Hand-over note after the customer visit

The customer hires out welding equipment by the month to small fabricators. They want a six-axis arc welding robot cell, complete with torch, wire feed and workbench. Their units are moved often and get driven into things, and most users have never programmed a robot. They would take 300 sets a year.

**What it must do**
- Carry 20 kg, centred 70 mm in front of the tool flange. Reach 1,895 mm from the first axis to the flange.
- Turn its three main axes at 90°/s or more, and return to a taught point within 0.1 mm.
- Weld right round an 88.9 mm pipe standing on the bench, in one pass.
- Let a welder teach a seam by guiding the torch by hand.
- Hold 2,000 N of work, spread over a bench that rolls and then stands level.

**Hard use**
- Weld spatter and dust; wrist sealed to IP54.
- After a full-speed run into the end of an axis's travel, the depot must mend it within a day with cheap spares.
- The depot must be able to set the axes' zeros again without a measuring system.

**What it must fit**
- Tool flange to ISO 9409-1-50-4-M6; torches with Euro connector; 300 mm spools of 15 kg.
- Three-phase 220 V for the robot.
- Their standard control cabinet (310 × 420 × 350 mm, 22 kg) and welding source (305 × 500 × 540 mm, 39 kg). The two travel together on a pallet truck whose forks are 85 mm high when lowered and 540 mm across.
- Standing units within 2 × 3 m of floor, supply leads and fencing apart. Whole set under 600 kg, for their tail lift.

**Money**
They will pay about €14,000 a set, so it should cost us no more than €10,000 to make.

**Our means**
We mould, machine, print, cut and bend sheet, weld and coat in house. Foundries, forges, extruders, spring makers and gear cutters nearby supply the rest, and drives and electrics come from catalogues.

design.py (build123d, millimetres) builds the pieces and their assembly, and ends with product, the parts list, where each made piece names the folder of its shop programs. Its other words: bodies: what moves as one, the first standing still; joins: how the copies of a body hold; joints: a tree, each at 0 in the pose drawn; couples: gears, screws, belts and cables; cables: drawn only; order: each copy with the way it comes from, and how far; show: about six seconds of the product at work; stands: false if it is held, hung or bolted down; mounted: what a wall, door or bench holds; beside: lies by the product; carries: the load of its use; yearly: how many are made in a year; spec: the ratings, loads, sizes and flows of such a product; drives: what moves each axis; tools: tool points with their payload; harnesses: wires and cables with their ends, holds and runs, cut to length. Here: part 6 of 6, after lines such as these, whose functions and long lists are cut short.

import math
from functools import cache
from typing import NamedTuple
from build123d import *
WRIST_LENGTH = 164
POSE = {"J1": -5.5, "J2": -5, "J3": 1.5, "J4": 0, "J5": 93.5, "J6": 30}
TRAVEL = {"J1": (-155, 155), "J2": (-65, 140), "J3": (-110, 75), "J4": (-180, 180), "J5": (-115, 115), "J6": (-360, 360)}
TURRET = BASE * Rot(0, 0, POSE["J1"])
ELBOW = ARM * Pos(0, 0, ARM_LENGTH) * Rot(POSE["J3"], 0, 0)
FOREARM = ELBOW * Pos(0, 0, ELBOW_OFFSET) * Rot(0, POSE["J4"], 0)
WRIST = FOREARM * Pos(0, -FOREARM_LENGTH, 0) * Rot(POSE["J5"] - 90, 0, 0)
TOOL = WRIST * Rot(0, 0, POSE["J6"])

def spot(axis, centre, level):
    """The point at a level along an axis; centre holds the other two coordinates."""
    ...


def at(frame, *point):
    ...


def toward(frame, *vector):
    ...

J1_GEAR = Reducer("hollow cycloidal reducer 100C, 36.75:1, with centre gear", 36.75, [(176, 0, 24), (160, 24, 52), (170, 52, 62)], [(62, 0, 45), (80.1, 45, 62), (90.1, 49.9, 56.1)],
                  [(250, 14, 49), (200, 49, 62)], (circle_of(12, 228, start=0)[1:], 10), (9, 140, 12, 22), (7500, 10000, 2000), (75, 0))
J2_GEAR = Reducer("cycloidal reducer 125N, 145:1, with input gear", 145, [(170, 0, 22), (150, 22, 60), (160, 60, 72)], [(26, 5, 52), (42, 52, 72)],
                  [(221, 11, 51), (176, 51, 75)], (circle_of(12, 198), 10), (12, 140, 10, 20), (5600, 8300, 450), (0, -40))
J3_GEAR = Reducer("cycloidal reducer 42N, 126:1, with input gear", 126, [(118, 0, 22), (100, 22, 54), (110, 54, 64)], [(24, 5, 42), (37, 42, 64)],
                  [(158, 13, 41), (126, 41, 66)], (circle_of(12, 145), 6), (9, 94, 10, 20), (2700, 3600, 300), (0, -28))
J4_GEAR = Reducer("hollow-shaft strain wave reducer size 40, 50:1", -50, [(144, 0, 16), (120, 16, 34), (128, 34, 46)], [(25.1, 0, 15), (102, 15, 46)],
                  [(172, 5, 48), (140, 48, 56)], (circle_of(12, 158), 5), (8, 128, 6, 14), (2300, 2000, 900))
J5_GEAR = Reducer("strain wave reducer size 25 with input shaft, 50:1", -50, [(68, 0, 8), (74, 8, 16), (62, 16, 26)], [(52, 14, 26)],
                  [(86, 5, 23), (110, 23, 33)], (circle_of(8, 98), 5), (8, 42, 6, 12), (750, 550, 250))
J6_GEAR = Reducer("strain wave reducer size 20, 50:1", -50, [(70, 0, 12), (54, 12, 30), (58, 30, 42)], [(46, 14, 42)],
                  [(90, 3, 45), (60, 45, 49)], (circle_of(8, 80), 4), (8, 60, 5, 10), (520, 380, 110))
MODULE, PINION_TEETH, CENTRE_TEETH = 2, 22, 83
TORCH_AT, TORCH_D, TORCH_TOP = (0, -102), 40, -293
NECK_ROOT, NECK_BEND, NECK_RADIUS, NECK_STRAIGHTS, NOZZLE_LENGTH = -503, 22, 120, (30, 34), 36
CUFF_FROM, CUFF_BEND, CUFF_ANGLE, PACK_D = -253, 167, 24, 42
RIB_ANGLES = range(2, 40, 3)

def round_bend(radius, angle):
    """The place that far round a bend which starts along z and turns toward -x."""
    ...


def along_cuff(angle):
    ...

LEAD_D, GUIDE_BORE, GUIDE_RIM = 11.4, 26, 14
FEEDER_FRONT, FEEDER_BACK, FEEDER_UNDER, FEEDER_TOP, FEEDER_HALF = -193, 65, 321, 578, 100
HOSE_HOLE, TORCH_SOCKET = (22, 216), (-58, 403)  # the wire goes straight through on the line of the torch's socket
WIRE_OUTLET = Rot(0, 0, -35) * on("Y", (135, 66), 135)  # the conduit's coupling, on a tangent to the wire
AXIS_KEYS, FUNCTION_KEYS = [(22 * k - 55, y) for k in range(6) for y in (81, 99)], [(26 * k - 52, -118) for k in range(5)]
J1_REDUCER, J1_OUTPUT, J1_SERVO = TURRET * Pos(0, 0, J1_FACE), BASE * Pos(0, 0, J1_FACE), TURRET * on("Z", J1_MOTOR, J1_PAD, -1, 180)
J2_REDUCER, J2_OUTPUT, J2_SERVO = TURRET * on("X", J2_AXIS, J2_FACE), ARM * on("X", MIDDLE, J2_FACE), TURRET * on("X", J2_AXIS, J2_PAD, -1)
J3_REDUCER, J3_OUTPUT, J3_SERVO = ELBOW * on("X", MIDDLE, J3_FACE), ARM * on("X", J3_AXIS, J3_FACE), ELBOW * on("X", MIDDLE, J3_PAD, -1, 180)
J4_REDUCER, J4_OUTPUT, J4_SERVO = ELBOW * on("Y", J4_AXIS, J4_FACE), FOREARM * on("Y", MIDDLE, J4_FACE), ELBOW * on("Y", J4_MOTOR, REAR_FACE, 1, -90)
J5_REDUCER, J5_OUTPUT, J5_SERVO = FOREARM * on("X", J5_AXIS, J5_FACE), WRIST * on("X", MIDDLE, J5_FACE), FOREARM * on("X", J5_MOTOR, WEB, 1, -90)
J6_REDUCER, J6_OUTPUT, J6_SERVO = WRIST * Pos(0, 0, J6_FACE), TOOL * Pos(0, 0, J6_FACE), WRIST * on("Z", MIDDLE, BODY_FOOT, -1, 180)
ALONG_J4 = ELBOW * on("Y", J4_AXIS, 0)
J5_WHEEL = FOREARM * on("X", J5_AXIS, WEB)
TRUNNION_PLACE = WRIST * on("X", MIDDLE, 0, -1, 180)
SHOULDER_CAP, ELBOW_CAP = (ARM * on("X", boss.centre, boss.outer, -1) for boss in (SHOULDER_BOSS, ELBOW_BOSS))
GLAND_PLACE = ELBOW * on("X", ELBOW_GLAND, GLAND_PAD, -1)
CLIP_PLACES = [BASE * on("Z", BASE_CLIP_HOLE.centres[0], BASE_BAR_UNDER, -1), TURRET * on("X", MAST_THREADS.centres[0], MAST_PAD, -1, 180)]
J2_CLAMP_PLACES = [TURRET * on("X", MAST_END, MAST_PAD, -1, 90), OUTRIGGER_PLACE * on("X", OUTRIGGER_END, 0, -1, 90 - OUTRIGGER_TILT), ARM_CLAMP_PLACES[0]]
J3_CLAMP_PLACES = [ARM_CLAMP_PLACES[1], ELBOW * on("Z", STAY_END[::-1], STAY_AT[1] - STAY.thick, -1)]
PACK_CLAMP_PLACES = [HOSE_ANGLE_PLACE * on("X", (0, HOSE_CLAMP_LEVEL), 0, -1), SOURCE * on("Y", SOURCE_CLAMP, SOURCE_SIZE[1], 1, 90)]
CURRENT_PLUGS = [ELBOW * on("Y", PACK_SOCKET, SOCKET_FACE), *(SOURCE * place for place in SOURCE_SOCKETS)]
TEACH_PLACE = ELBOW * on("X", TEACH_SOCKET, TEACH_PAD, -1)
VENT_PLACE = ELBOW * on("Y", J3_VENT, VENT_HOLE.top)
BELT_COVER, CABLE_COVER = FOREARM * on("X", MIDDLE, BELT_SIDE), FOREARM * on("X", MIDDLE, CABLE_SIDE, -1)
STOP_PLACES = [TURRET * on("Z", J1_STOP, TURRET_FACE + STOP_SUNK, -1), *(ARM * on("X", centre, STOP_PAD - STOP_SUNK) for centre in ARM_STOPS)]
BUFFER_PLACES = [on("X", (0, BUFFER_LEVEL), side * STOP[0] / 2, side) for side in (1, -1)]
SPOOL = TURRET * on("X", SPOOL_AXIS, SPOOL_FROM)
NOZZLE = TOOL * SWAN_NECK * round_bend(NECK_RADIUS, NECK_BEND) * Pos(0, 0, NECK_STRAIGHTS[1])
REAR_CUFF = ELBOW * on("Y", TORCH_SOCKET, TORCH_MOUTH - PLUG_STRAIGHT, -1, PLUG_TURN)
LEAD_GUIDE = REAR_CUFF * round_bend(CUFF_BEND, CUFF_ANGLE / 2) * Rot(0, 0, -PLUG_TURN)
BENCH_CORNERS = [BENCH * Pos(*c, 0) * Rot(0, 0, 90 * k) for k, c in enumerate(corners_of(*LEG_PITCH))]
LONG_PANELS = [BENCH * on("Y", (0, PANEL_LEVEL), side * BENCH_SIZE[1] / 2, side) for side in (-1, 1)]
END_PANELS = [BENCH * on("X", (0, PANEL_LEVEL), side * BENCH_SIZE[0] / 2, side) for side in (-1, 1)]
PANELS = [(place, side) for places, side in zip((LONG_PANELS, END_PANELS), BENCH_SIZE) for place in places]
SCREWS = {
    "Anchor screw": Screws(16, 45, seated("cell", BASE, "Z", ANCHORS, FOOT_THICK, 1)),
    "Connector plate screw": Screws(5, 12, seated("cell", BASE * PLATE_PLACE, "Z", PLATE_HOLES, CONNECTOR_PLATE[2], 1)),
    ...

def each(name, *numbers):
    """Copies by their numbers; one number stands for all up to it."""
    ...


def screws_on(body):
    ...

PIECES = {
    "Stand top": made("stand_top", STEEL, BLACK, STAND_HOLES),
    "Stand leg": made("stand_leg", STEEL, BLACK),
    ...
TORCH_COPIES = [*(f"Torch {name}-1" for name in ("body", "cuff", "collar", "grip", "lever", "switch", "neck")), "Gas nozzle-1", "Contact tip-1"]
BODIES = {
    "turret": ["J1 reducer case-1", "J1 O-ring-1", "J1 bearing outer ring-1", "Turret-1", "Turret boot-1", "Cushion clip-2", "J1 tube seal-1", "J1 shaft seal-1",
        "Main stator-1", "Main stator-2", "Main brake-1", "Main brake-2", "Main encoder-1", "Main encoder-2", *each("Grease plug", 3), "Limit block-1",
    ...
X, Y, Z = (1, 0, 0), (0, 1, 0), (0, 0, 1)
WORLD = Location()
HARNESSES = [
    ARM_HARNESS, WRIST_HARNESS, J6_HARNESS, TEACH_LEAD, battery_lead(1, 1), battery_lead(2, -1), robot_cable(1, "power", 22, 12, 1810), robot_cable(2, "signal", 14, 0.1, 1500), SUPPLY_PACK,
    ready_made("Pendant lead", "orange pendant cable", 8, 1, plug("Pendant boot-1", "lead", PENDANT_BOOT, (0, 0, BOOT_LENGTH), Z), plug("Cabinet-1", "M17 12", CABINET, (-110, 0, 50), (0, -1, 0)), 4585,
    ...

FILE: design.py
# The welding wire slides in the liners of the torch's pack and of the conduit, which is 2.2 m long, for all of J2 and J3.
# The pack is part of the torch; its welding lead, gas hose and switch lead aren't listed as wires
# The pack is 1.2 m long. Like every outside pack it can't wind a whole turn round the wrist, and it needn't: the swan neck leans the wire to every side.
# Its way: body, frame, point, direction, and at a tie the step from there to the teach lead.
PACK_WAY = [
    ("elbow", REAR_CUFF * round_bend(CUFF_BEND, CUFF_ANGLE), (0, 0, 0), Z, None),
    ("forearm", FOREARM, (-132, -413, 236), (-0.6, -0.5, -0.6), None),
    ("forearm", FOREARM, (-174, -472, 175), (-0.3, -0.7, -0.7), (-5, 20, -17)),
    ("forearm", FOREARM, (-214, -585, 70), (-0.2, -0.8, -0.6), None),
    ("forearm", FOREARM, (-218, -746, -27), (0.2, -0.9, -0.4), (-26, -5, -3)),
    ("wrist", FOREARM, (-164, -853, -63), (0.6, -0.7, -0.25), None),
    ("tool", FOREARM, (-40, -928, -117), (0.9, -0.15, -0.5), (-15, -5, -22)),
    ("tool", TOOL * along_cuff(RIB_ANGLES.stop), (0, 0, 0), (0, 0, -1), None),
    ("tool", TOOL * along_cuff(CUFF_ANGLE), (0, 0, 0), (0, 0, -1), None),
]


def band(d, finish, body, places):
    return {"d": d, "finish": finish, "through": [[body, at(place, 0, 0, 0), toward(place, *Y)] for place in (*places, places[0])]}


def round_about(frame, d, angles=range(0, 360, 45)):
    return [frame * Rot(0, 0, angle) * Pos(d / 2, 0, 0) for angle in angles]


def pack_tie(body, frame, point, along, to_lead):
    """One of the ties round the pack and the teach lead."""
    step = Vector(to_lead)
    across = frame * Location(Plane(point, x_dir=step, z_dir=step.cross(Vector(along)).cross(step)))
    return band(3, "white plastic", body, round_about(across, PACK_D + 1, range(60, 301, 40)) + round_about(across * Pos(step.length, 0, 0), LEAD_D + 3, (-60, 0, 60)))


HOSES = [
    {"d": PACK_D, "finish": "black rubber", "through": [[body, at(frame, *point), toward(frame, *along)] for body, frame, point, along, _ in PACK_WAY]},
    *(pack_tie(*place) for place in PACK_WAY if place[-1]),
    band(3, "white plastic", "elbow", round_about(LEAD_GUIDE, PACK_D + 5)),  # round the guide's collar
    *(band(5, "black rubber", "tool", round_about(TOOL * along_cuff(angle), PACK_D + 1)) for angle in RIB_ANGLES if angle > CUFF_ANGLE),
    {"d": 5, "finish": "black rubber", "through": [["elbow", at(ELBOW, *point), toward(ELBOW, *along)] for point, along in (
        ((-41, -215, 420), (0.8, 0, 0.6)), ((12, -225, 439), (0.9, -0.1, 0.4)), ((70, -232, 492), (0.5, 0, 0.9)), ((72, FEEDER_FRONT - 4, 520), Y))]},
    {"d": 9, "finish": "black rubber", "through": [  # the wire conduit is 2.2 m long, with its slack in a bow behind the elbow
        ["turret", at(SPOOL * WIRE_OUTLET, 0, 0, 0), toward(SPOOL * WIRE_OUTLET, *Z)],
        ["turret", [330, 410, 1115], [-0.25, 0.9, 0.4]],
        ["lower arm", [105, 725, 1220], [-0.65, 0.6, 0.45]],
        ["lower arm", [-165, 815, 1480], [-0.4, -0.1, 0.9]],
        ["lower arm", [-160, 645, 1845], [0.25, -0.65, 0.7]],
        ["elbow", at(ELBOW, -100, 400, 380), toward(ELBOW, 0.25, -0.95, 0.2)],
        ["elbow", at(ELBOW, *spot("Y", TORCH_SOCKET, FEEDER_BACK + 14)), toward(ELBOW, 0, -1, 0)]]},
]

# ---------------------------------------------------------------- order of assembly
UP, DOWN = (0, 0, 1), (0, 0, -1)


def put(copies, frame=WORLD, side=UP, travel=150):
    return {"put": [copies] if isinstance(copies, str) else copies, "from": toward(frame, *side), "travel": travel}


def drive(*names):
    """A step for each run of screws that go in the same way."""
    steps = []
    for name in names:
        runs = {}
        for n, (_, place) in enumerate(SCREWS[name].places, 1):
            runs.setdefault(tuple(toward(place, *UP)), []).append(f"{name}-{n}")
        steps += [{"put": copies, "from": side, "travel": SCREWS[name].length + SCREW_ROOM.get(name, 14)} for side, copies in runs.items()]
    return steps


def drive_from_aside(name, back):
    """The screws of a bolt circle, each brought in toward its middle."""
    places = [place for _, place in SCREWS[name].places]
    middle = sum((place.position for place in places), Vector()) / len(places)
    return [{"put": [f"{name}-{n}"], "path": [toward(place, 0, 0, back), list((place.position - middle).normalized() * 150)]} for n, place in enumerate(places, 1)]


def group(name, *steps):
    return {"group": name, "steps": list(steps)}


def servo_copies(size, n):
    return [f"{size} {part}-{n}" for part in ("stator", "rotor", "brake", "encoder")]


def reducer_copies(joint, *more):
    return [f"{joint} reducer case-1", f"{joint} reducer output-1", *more]


def belt_drive(joint, size, motor, place):
    return group(f"{joint} drive", put(f"{motor} plate-1"), put(servo_copies(size, 1), place, DOWN), *drive(f"{joint} servo screw"), put(f"{motor} pulley-1", place))


def pin_pair(n):
    return [f"Tool dowel-{n}", f"Tool diamond pin-{n}"]


def rings(name):
    return [f"{name} bearing {ring} ring-1" for ring in ("inner", "outer")]


def jaws(half, **clamps):
    return [put(f"{name} clamp {half}-{n}", place, UP, 40) for name, places in clamps.items() for n, place in enumerate(places, 1)]


def twist_in(copy, place):
    return {**put(copy, place, UP, 30), "turn": {"at": at(place, 0, 0, 0), "axis": toward(place, *UP), "angle": 180}}


def stop(n, block, buffers):
    return group(f"J{n} stop", put(block), *(put(copy, STOP_PLACES[n - 1] * end, UP, 20) for copy, end in zip(buffers, BUFFER_PLACES)))


SCREW_ROOM = {"J2 gear screw": 50, "J3 gear screw": 45, "Sensor screw": 25, "Side cover screw": 25, "Post screw": 70, "Hub screw": 70}
CASTOR_SCREWS = [{"put": [f"Castor screw-{4 * k + n}" for k in range(4) for n in pair], "path": [[0, 0, -14], [0, 10 * side, 0], [0, 0, -120]]} for side, pair in ((1, (1, 2)), (-1, (3, 4)))]
STANDOFFS = each("Standoff", 4) + each("Short standoff", 3)
ORDER = [
    group("stand", put("Stand top-1"), put(each("Stand leg", 4), side=DOWN),
          put(each("Stand long rail", 1, 3), side=(-1, 0, 0)), put(each("Stand long rail", 2, 4), side=(1, 0, 0)),
          put(each("Stand short rail", 1, 3), side=(0, -1, 0)), put(each("Stand short rail", 2, 4), side=(0, 1, 0)), put(each("Stand foot", 4), side=DOWN)),
    stop(1, "Limit block-1", each("Buffer", 2)), stop(2, "Shoulder stop-1", each("Shoulder buffer", 2)), stop(3, "Limit block-2", each("Buffer", 3, 4)),
    group("J1 reducer", put(reducer_copies("J1", "J1 centre gear-1")), put(rings("J1")), put("J1 O-ring-1")),
    group("turret", put("Turret-1"), put("J1 tube seal-1", side=DOWN), put("J1 shaft seal-1"), put("J2 shaft seal-1", J2_SERVO, DOWN, 60),
          put("@J1 reducer", side=DOWN), *drive("J1 case screw"), put("@J1 stop", side=DOWN), *drive("J1 limit screw")),
    group("base", put("Base-1"), put("J1 cable tube-1"), put("J1 tube O-ring-1"), put("Grease plug-4", side=X),
          put("Earth terminal-1", side=Y), *drive("Terminal screw"), put("@turret", travel=250), *drive("J1 output screw")),
    put("@stand"), put(each("Floor anchor", 8), travel=60), put(["Base dowel-1", "Diamond pin-1"]), put("@base"), *drive("Anchor screw"),
    put("Cable mast-1", J2_REDUCER), put("Cable outrigger-1"), *drive("Bracket screw"),
    put("Grease plug-1", travel=30), put(each("Grease plug", 2, 3), J2_SERVO, DOWN, 30),
    put("J2 O-ring-1", J2_REDUCER, DOWN), put(reducer_copies("J2"), J2_REDUCER, DOWN), *drive("J2 case screw"),
    group("J2 servo", put(servo_copies("Main", 2)), put("J2 input gear-1", J2_SERVO), *drive("J2 gear screw")),
    put("@J2 servo", J2_SERVO, DOWN), *drive("J2 servo screw"),
    group("J1 servo", put(servo_copies("Main", 1)), put("J1 pinion-1", J1_SERVO), put("Pinion washer-1", J1_SERVO), *drive("J1 pinion screw")),
    put("@J1 servo"), *drive("J1 servo screw"),
    group("lower arm", put("Lower arm-1"), put(each("Blanking plug", 1, 3, 5, 7), J2_OUTPUT, DOWN), put(each("Blanking plug", 2, 4, 6, 8), J2_OUTPUT),
          put("@J2 stop", J2_OUTPUT), put("@J3 stop", J2_OUTPUT), put(each("Grease plug", 5, 6), J2_OUTPUT, DOWN), *drive("J2 limit screw", "Arm limit screw")),
    put("@lower arm", J2_OUTPUT, DOWN, 60), *drive("J2 output screw"),
    group("J3 servo", put(servo_copies("J3", 1)), put("J3 input gear-1", J3_SERVO), *drive("J3 gear screw")),
    group("J3 cartridge", put("J3 motor flange-1"), put("J3 shaft seal-1", J3_REDUCER), put("@J3 servo", J3_REDUCER), *drive("J3 servo screw"),
          put("J3 O-ring-1", J3_SERVO), put(reducer_copies("J3"), J3_SERVO)),
    group("J4 drive tube", put("J4 drive tube-1"), put("Drive key-1", ALONG_J4, X, 30)),
    group("J4 reducer", put(reducer_copies("J4", "J4 wave generator-1")), put("J4 O-ring-1", ALONG_J4), put("@J4 drive tube", ALONG_J4),
          put("Set screw-1", ALONG_J4, X, 30), put("J4 cable tube-1", ALONG_J4, DOWN, 400), put("Edge bush-1", ALONG_J4, DOWN), put("Edge bush-2", ALONG_J4)),
    belt_drive("J4", "J4", "J4 motor", J4_SERVO),
    group("elbow", put("Elbow housing-1"), put("@J3 cartridge", J3_SERVO, UP, 320), *drive("J3 case screw"), put("Vent pipe-1", VENT_PLACE), put("Grease plug-7", VENT_PLACE),
          put("@J4 reducer", ALONG_J4, DOWN, 360), *drive("J4 case screw"), put(rings("J4"), ALONG_J4), put("Drive key-2", ALONG_J4, X, 30),
          put("J4 pulley-1", ALONG_J4), put("Set screw-2", ALONG_J4, X, 30), put(rings("Tube"), ALONG_J4), put("Pulley circlip-1", ALONG_J4),
          put("@J4 drive", ALONG_J4, UP, 180), put("J4 belt-1", ALONG_J4),
          put("Pulley flange-1", ALONG_J4), *drive("J4 pulley screw", "J4 plate screw")),
    put("@elbow", J3_OUTPUT), *drive("J3 output screw"),
    put(["Shoulder cap-1", "Elbow cap-1", "Conduit stay-1"], ELBOW_CAP), *drive("Shoulder cap screw", "Elbow cap screw", "Stay screw"), *jaws("saddle", J2=J2_CLAMP_PLACES, J3=J3_CLAMP_PLACES),
    group("J6 cartridge", put("Wrist plate-1"), put("J6 shaft seal-1", J6_SERVO), put(["Wrist dowel-1", "Wrist diamond pin-1"], WRIST), put(servo_copies("Wrist", 2), WRIST), *drive("J6 servo screw"),
          put("J6 wave generator-1", J6_SERVO), *drive("J6 hub screw")),
    belt_drive("J5", "Wrist", "Motor", J5_SERVO),
    group("forearm", put("Forearm fork-1"), put("Neck dowel-1", J4_OUTPUT), put("Forearm neck-1", J4_OUTPUT), *drive("Neck screw"), put("Wrist body-1", J4_OUTPUT, DOWN, 200),
          put(reducer_copies("J5", "J5 wave generator-1"), J5_REDUCER), *drive("J5 case screw", "J5 output screw"),
          put("@J6 cartridge", J6_SERVO), *drive("Wrist plate screw"), put("J6 O-ring-1", J6_SERVO), put(reducer_copies("J6"), J6_SERVO), *drive("J6 case screw"),
          put("Trunnion-1", TRUNNION_PLACE), *drive("Trunnion screw"), put(rings("J5"), TRUNNION_PLACE), put("Circlip-1", TRUNNION_PLACE),
          put("J5 pulley-1", J5_WHEEL), put("Tie mount-1", CABLE_COVER), *drive("Fork tie screw")),
    put("@forearm", J4_OUTPUT, DOWN), *drive_from_aside("J4 output screw", 50),
    *drive("Earth screw"), {"put": ["Turret boot-1"], "path": [[0, 0, 14], toward(TURRET, -30, 70, 0)]},
    put("Cushion clip-1", side=Y), put("Cushion clip-2", CLIP_PLACES[1], UP, 40), *drive("Clip screw"),
    *jaws("cap", J2=J2_CLAMP_PLACES, J3=J3_CLAMP_PLACES), *drive("J2 clamp screw", "J3 clamp screw"), put("Flanged gland-1", GLAND_PLACE, UP, 40), *drive("Gland screw"),
    put(each("Zero dowel", 2) + each("Zero diamond pin", 2), ELBOW_CAP, UP, 20), put(each("Zero bar", 2), ELBOW_CAP, UP, 20), *drive("Zero bar screw"),
    put("Teach socket-1", TEACH_PLACE, UP, 40), *drive("Socket screw"),
    group("battery shelf", put("Battery shelf-1"), put("Drawer front-1", side=Y), put("Drawer gasket-1", side=(0, -1, 0), travel=190),
          put(STANDOFFS, side=DOWN), put("Battery board-1"), put("Battery pack-1"), *drive("Board screw", "Battery screw")),
    group("connector plate", put("Connector plate-1"), put(each("Inlet", 2), side=Y), put("@battery shelf", side=Y, travel=190), *drive("Inlet screw", "Shelf screw", "Drawer stop screw")),
    put("Plate gasket-1", side=Y), put("@connector plate", side=Y, travel=190), *drive("Connector plate screw"),
    put("@J5 drive", J5_SERVO, UP, 180), put("J5 belt-1", J5_SERVO), put(each("Pulley flange", 2, 3), J5_SERVO), *drive("J5 pulley screw", "J5 wheel screw", "J5 plate screw"),
    put("Gauge plug-1", CABLE_COVER, UP, 40), put("Side cover-1", BELT_COVER), put("Side cover-2", CABLE_COVER), put("Elbow cover-1", J3_REDUCER), put("Rear cover-1", ALONG_J4),
    *drive("Side cover screw", "Elbow cover screw", "Rear cover screw"),
    put("Tool flange-1", TOOL, DOWN), *drive("J6 output screw"), put("Flange dowel-1", TOOL, DOWN), put("Sensor adapter-1", TOOL, DOWN), *drive("Adapter screw"),
    group("handset", put(["Handset-1", "Handset knob-1", "Handset display-1", *each("Handset key", 12)]), put("Handset mount-1", TOOL), put("Handset bracket-1", TOOL), *drive("Handset screw")),
    put("Tool diamond pin-4", TOOL, DOWN), put("@handset", TOOL, DOWN), put("Force sensor-1", TOOL, DOWN), *drive("Sensor screw"),
    group("saddle", put("Torch clamp-1"), put("Tool dowel-4", TOOL, Y)),
    group("torch holder", put("Torch arm-1"), put(pin_pair(2), TOOL), put("Tool plate-1", TOOL), put(pin_pair(1), TOOL),
          put(pin_pair(3), TOOL, (0, -1, 0)), put("@saddle", TOOL, (0, -1, 0)), *drive("Torch arm screw", "Clamp screw")),
    put("@torch holder", TOOL, DOWN), *drive("Tool plate screw"),
    put(TORCH_COPIES, TOOL, (0, -1, 0)), put("Clamp cap-1", TOOL, (0, -1, 0)), *drive("Pinch screw"),
    put("Feeder bracket-1", ELBOW), put("Hose angle-1", ELBOW), *drive("Feeder bracket screw", "Hose clamp screw"),
    group("feeder", put(["Feeder case-1", "Feed drive-1"]), put("Feeder door-1", J3_REDUCER), *drive("Feed drive screw", "Door screw"),  # so far it comes assembled
          put(each("Isolator", 4), ELBOW, DOWN), put(each("Cross bar", 2), ELBOW, DOWN), *drive("Isolator screw")),
    put("@feeder", ELBOW), *drive("Cross bar screw"),
    group("torch plug", put("Torch plug-1"), {**put("Lead guide-1", LEAD_GUIDE, UP, 30), "turn": {"at": at(REAR_CUFF, -CUFF_BEND, 0, 0), "axis": toward(REAR_CUFF, 0, -1, 0), "angle": CUFF_ANGLE}}),
    put("@torch plug", REAR_CUFF, UP, 40),
    group("spool holder", put("Spool post-1"), put("Spool case-1", SPOOL), *drive("Hub screw")),
    put("@spool holder", SPOOL), *drive("Post screw"), put("Wire spool-1", SPOOL), put("Spool lid-1", SPOOL),
    group("slotted panel", put("Slotted panel-1"), put("Cable duct-1", END_PANELS[1])),

    group("bench", put("Bench top-1"), put(each("Bench leg", 4), side=DOWN),
          *(put(each(f"Bench {kind} rail", n, n + 2), place) for kind, places in (("long", LONG_PANELS), ("short", END_PANELS)) for n, place in enumerate(places, 1)),
          put(each("Corner plate", 4), side=DOWN), put("Bench tab-1", LONG_PANELS[0]), put("Bench tab-2", END_PANELS[1]),
          put(each("Castor", 4), side=DOWN), *CASTOR_SCREWS, *(put([f"Levelling foot-{n}", f"Foot pad-{n}"], side=DOWN) for n in range(1, 5)),
          *(put(each("Rivet nut", *range(4 * k + 1, 4 * k + 5)), place) for k, (place, _) in enumerate(PANELS)),
          put("Long panel-1", LONG_PANELS[0]), put("Long panel-2", LONG_PANELS[1]), put("End panel-1", END_PANELS[0]), put("@slotted panel", END_PANELS[1]),
          put("Earth bar-1"), *drive("Panel screw", "Earth bar screw", "Return screw")),
    put("@bench", side=(0, -1, 0), travel=500), put("Tube offcut-1", side=(1, 0, 0)), put("Pliers-1", travel=50),
    put(["Pendant-1", "Pendant boot-1", "Pendant bezel-1", "Pendant screen-1", "Pendant lamp panel-1", "Pendant plate-1", "Pendant knob-1", "Emergency stop-1", "Stop guard-1", "Mode switch-1",
         *each("Pendant lamp", 3), *each("Pendant key", len(FUNCTION_KEYS + AXIS_KEYS))]),
    put(["Button box-1", "Button box lid-1", *each("Push button", 3)]),
    group("pallet", put(each("Pallet bearer", 3)), put(each("Pallet board", 4)), put(each("Nail", 12)), put(each("Pallet skid", 3), side=DOWN), put(each("Nail", *range(13, 19)), side=DOWN)),
    put("@pallet", side=(0, 1, 0)),
    put(["Cabinet-1", "Cabinet front-1", "Main switch-1", "Cabinet hatch-1", "Cabinet breaker-1", *each("Cabinet lamp", 3), *each("Cabinet button", 3), *each("Cabinet cap", 2)]),
    put(["Welding source-1", "Source panel-1", "Source display-1", "Source chart-1", "Source knob-1", "Flowmeter-1", "Flow knob-1", *each("Source key", 6), *each("Source side key", 3)]),
    put(each("Hood", 2), side=(0, 1, 0), travel=60),
    *jaws("saddle", Pack=PACK_CLAMP_PLACES), *(twist_in(copy, place) for copy, place in zip(each("Current plug", 3), CURRENT_PLUGS)),
    *jaws("cap", Pack=PACK_CLAMP_PLACES), *drive("Pack clamp screw"),
]

# ---------------------------------------------------------------- joins, joints and drives
RAIL_ENDS = {"along y": ((2, 3), (1, 4)), "along x": ((3, 4), (1, 2))}  # the legs that each side's rails meet


def frame_welds(frame, long_way, short_way):
    """MAG fillet welds between legs, rails and top."""
    welds = [[f"{frame} top-1", leg, "weld"] for leg in each(f"{frame} leg", 4)]
    for kind, along in (("long", long_way), ("short", short_way)):
        welds += [[f"{frame} {kind} rail-{n + 1}", f"{frame} leg-{leg}", "weld"] for n in range(4) for leg in RAIL_ENDS[along][n % 2]]
        welds += [[f"{frame} top-1", rail, "weld"] for rail in each(f"{frame} {kind} rail", 3, 4)]
    return welds


def rivet_nut_joins():
    """Each is set in the leg that it stands nearest to."""
    return [[f"Rivet nut-{n}", f"Bench leg-{1 + min(range(4), key=lambda k: (BENCH_CORNERS[k].position - place.position).length)}", "crimp"]
            for n, (_, place) in enumerate(SCREWS["Panel screw"].places, 1)]


def hinge(name, carrier, moves, place, axis=UP):
    return {"name": name, "type": "hinge", "on": carrier, "moves": moves, "at": at(place, 0, 0, 0), "axis": toward(place, *axis)}


def axis_joint(name, *where):
    return {**hinge(name, *where), "range": [end - POSE[name] for end in TRAVEL[name]]}


def geared(follower, joint, ratio, input_copy):
    return {"follows": follower, "drive": joint, "ratio": ratio, "between": [input_copy, f"{joint} reducer output-1"], "unit": True}


def servo_drive(joint, size, n, rated, peak, speed):
    return {"joint": joint, "by": servo_copies(size, n)[:2], "rated": rated, "peak": peak, "speed": speed, "brake": True}


def move(seconds, *angles, **more):
    return {"move": dict(zip(POSE, angles)), "seconds": seconds, **more}


# A fillet weld right round a 100 mm tube that stands on the bench, with the wire leaning 45 degrees all the way: J1 to J6, from the drawn pose.
ROUND_SEAM = [
    (-11.4, 39.7, -29.6, -8.5, 11.8, -8.7), (-2.1, 42, -33.7, 7.5, 14.3, -3.2), (6.3, 33.9, -21, 21.5, 4.2, 2.3), (12, 19.9, -0.9, 31.9, -12.7, 7.6),
    (13.2, 2.9, 20.3, 39.6, -33.5, 12.7), (8.1, -12.3, 37.4, 41.7, -55.4, 16), (-0.9, -22.7, 50.8, 36.1, -77.9, 15.5), (-7.3, -26.5, 60.3, 24.8, -95.6, 9.9),
    (-7.8, -26.3, 66.6, 8.3, -107.2, -2.1), (-4.5, -26.9, 65, -13.5, -100.6, -22.6), (-7.3, -25.6, 57.1, -26.8, -83.5, -31.8), (-13.6, -19.4, 46.9, -34.3, -65.1, -35),
    (-21.2, -4.4, 29.4, -35.9, -40.2, -33.3), (-22.1, 13.7, 7.7, -29.3, -17.9, -28.5), (-17.5, 29.2, -13.8, -19.3, 0.1, -23.2), (-9.6, 40.1, -30.7, -5.9, 12.9, -17.8),
]

product = {
    "name": "Six-axis arc welding robot cell",
    "yearly": 300,
    "pieces": {**PIECES, **{name: {"bought": f"ISO4762 M{row.size}x{row.length}"} for name, row in SCREWS.items()}},
    "bodies": {"cell": [], **{body: copies + screws_on(body) for body, copies in BODIES.items()}},
    "joins": [
        *frame_welds("Stand", "along y", "along x"), *frame_welds("Bench", "along x", "along y"),
        *([f"Stand foot-{n}", f"Stand leg-{n}", "weld"] for n in range(1, 5)),
        *([f"Corner plate-{n}", f"Bench leg-{n}", "weld"] for n in range(1, 5)),
        *rivet_nut_joins(),
        ["Bench tab-1", "Bench long rail-1", "weld"], ["Bench tab-2", "Bench short rail-2", "weld"], ["Cable duct-1", "Slotted panel-1", "weld"],
        ["Drawer front-1", "Battery shelf-1", "weld"], *([copy, "Battery shelf-1", "press"] for copy in STANDOFFS),
        ["J1 cable tube-1", "Base-1", "press"], *([copy, "Stand top-1", "press"] for copy in ("Base dowel-1", "Diamond pin-1")),
        # The lip seals are drawn at the size of their bores; their rubber jackets are 0.3 larger
        *([f"{seal} seal-1", "Turret-1", "press"] for seal in ("J1 tube", "J1 shaft", "J2 shaft")),
        ["J3 shaft seal-1", "J3 motor flange-1", "press"], ["J6 shaft seal-1", "Wrist plate-1", "press"],
        ["J4 cable tube-1", "J4 reducer output-1", "glue"],  # retaining compound
        ["Tube bearing outer ring-1", "J4 pulley-1", "press"], *([copy, "J4 cable tube-1", "press"] for copy in each("Edge bush", 2)),
        ["J1 bearing inner ring-1", "J1 centre gear-1", "press"], ["J4 bearing inner ring-1", "J4 drive tube-1", "press"], ["J5 bearing inner ring-1", "Trunnion-1", "press"],
        ["Turret boot-1", "Turret-1", "press"], ["Neck dowel-1", "Forearm fork-1", "press"],
        *([f"{pin}-{n}", piece, "press"] for n, piece in enumerate(("Elbow housing-1", "Wrist plate-1"), 1) for pin in ("Zero dowel", "Zero diamond pin")),
        ["Tool diamond pin-4", "Sensor adapter-1", "press"], ["Tool dowel-4", "Torch clamp-1", "press"],
        *([copy, piece, "press"] for n, piece in enumerate(("Tool plate-1", "Torch arm-1", "Torch arm-1"), 1) for copy in pin_pair(n)),
        *([copy, "Wrist plate-1", "press"] for copy in ["Wrist dowel-1", "Wrist diamond pin-1"]), ["Flange dowel-1", "Tool flange-1", "press"],
        *([copy, "Lower arm-1", "press"] for copy in each("Blanking plug", 8)), ["Gauge plug-1", "Forearm fork-1", "press"],
        ["Torch body-1", "Torch clamp-1", "clamp"], ["Torch body-1", "Clamp cap-1", "clamp"], ["Lead guide-1", "Torch plug-1", "clamp"],
        *([f"Foot pad-{n}", f"Levelling foot-{n}", "glue"] for n in range(1, 5)),  # the foot is sold with its pad bonded on
        *([f"{name}-1", "Bench top-1", "rests"] for name in ("Pendant", "Button box", "Pliers")),
        *([f"{name}-1", board, "rests"] for name, boards in (("Cabinet", 3), ("Welding source", 4)) for board in each("Pallet board", boards)),
    ],
    "joints": [
        axis_joint("J1", "cell", "turret", J1_REDUCER),
        axis_joint("J2", "turret", "lower arm", J2_REDUCER),
        axis_joint("J3", "lower arm", "elbow", J3_REDUCER),
        axis_joint("J4", "elbow", "forearm", J4_REDUCER),
        axis_joint("J5", "forearm", "wrist", J5_REDUCER),
        axis_joint("J6", "wrist", "tool", J6_REDUCER),
        hinge("J1 input", "turret", "J1 input", J1_REDUCER),
        hinge("J1 rotor", "turret", "J1 rotor", J1_SERVO, DOWN),
        hinge("J2 rotor", "turret", "J2 rotor", J2_SERVO, DOWN),
        hinge("J3 rotor", "elbow", "J3 rotor", J3_SERVO, DOWN),
        hinge("J4 input", "elbow", "J4 input", J4_REDUCER),
        hinge("J4 rotor", "elbow", "J4 rotor", J4_SERVO),
        hinge("J5 input", "forearm", "J5 input", J5_REDUCER),
        hinge("J5 rotor", "forearm", "J5 rotor", J5_SERVO),
        hinge("J6 rotor", "wrist", "J6 rotor", J6_SERVO, DOWN),
        hinge("spool", "turret", "spool", SPOOL),  # the hub turns with it against a drag brake, but is drawn as part of the case
    ],
    "couples": [
        geared("J1 input", "J1", -J1_GEAR.ratio, "J1 centre gear-1"),
        {"follows": "J1 rotor", "drive": "J1 input", "ratio": -CENTRE_TEETH / PINION_TEETH, "between": ["J1 pinion-1", "J1 centre gear-1"]},
        geared("J2 rotor", "J2", J2_GEAR.ratio, "J2 input gear-1"),
        geared("J3 rotor", "J3", -J3_GEAR.ratio, "J3 input gear-1"),
        geared("J4 input", "J4", J4_GEAR.ratio, "J4 wave generator-1"),
        {"follows": "J4 rotor", "drive": "J4 input", "between": ["J4 motor pulley-1", "J4 pulley-1"], "belt": "J4 belt-1"},
        geared("J5 input", "J5", J5_GEAR.ratio, "J5 wave generator-1"),
        {"follows": "J5 rotor", "drive": "J5 input", "between": ["Motor pulley-1", "J5 pulley-1"], "belt": "J5 belt-1"},
        geared("J6 rotor", "J6", J6_GEAR.ratio, "J6 wave generator-1"),
    ],
    # Rated: the servo's torque times the ratio, at 85% (cycloidal) or 75% (strain wave), and no more than the reducer bears.
    # J4 loses 1.8 Nm at its input to the reducer's drag: (2.39 x 1.3 - 1.8) x 50 = 65 Nm.
    # J5 allows a load moment of 47.6 Nm: 20 kg up to 78 mm from the flange, 15 kg at 160 mm, 10 kg at 320 mm.
    "drives": [
        servo_drive("J1", "Main", 1, 980, 2450, 110),
        servo_drive("J2", "Main", 2, 1175, 3060, 140),
        servo_drive("J3", "J3", 1, 412, 1029, 134),
        servo_drive("J4", "J4", 1, 62, 186, 273),
        servo_drive("J5", "Wrist", 1, 51, 127, 240),
        servo_drive("J6", "Wrist", 2, 33, 73, 375),
    ],
    "tools": [{"on": "Tool flange-1", "at": at(TOOL, 0, 0, -WRIST_LENGTH), "payload_kg": 20}],
    "stands": False,  # this holds for the robot's stand; bench and pallet stand free
    "mounted": each("Stand foot", 4) + each("Floor anchor", 8),
    "beside": ["Tube offcut-1"],
    "carries": [{"on": ["Bench top-1"], "newtons": 2000}],
    "harnesses": HARNESSES,
    "cables": HOSES,
    "order": ORDER,
    "show": [
        move(1, -12.4, 47, -45.1, -9.5, 20, -7.1),  # over the start of the seam
        *(move(0.2, *angles, steady=True) for angles in ROUND_SEAM),
        move(0.3, -11, 47.2, -46, -7.2, 20.8, -14.2),  # draw back
        move(0.7, -5, 5, -10, 0, 0, 0),  # up and clear of the tube
        move(1.5, 50, 30, -25, 50, -118, -60),  # hold the torch out beside the bench, to have its wire clipped
        move(1.5, 0, 0, 0, 0, 0, 0),
    ],
    # The arm is 230 kg; stand, bench, pallet, wire and the welding and control units are an estimated 295 kg.
    "spec": {"grams": 525000, "volts": 220, "mates": [["Tool flange-1", "PCD 50"]],
             "flows": [{"of": "argon", "bar": 0.2, "in": at(TOOL, *TORCH_AT, TORCH_TOP - 15), "out": at(NOZZLE, 7, 0, NOZZLE_LENGTH - 15), "bore": 1.5}]},
}
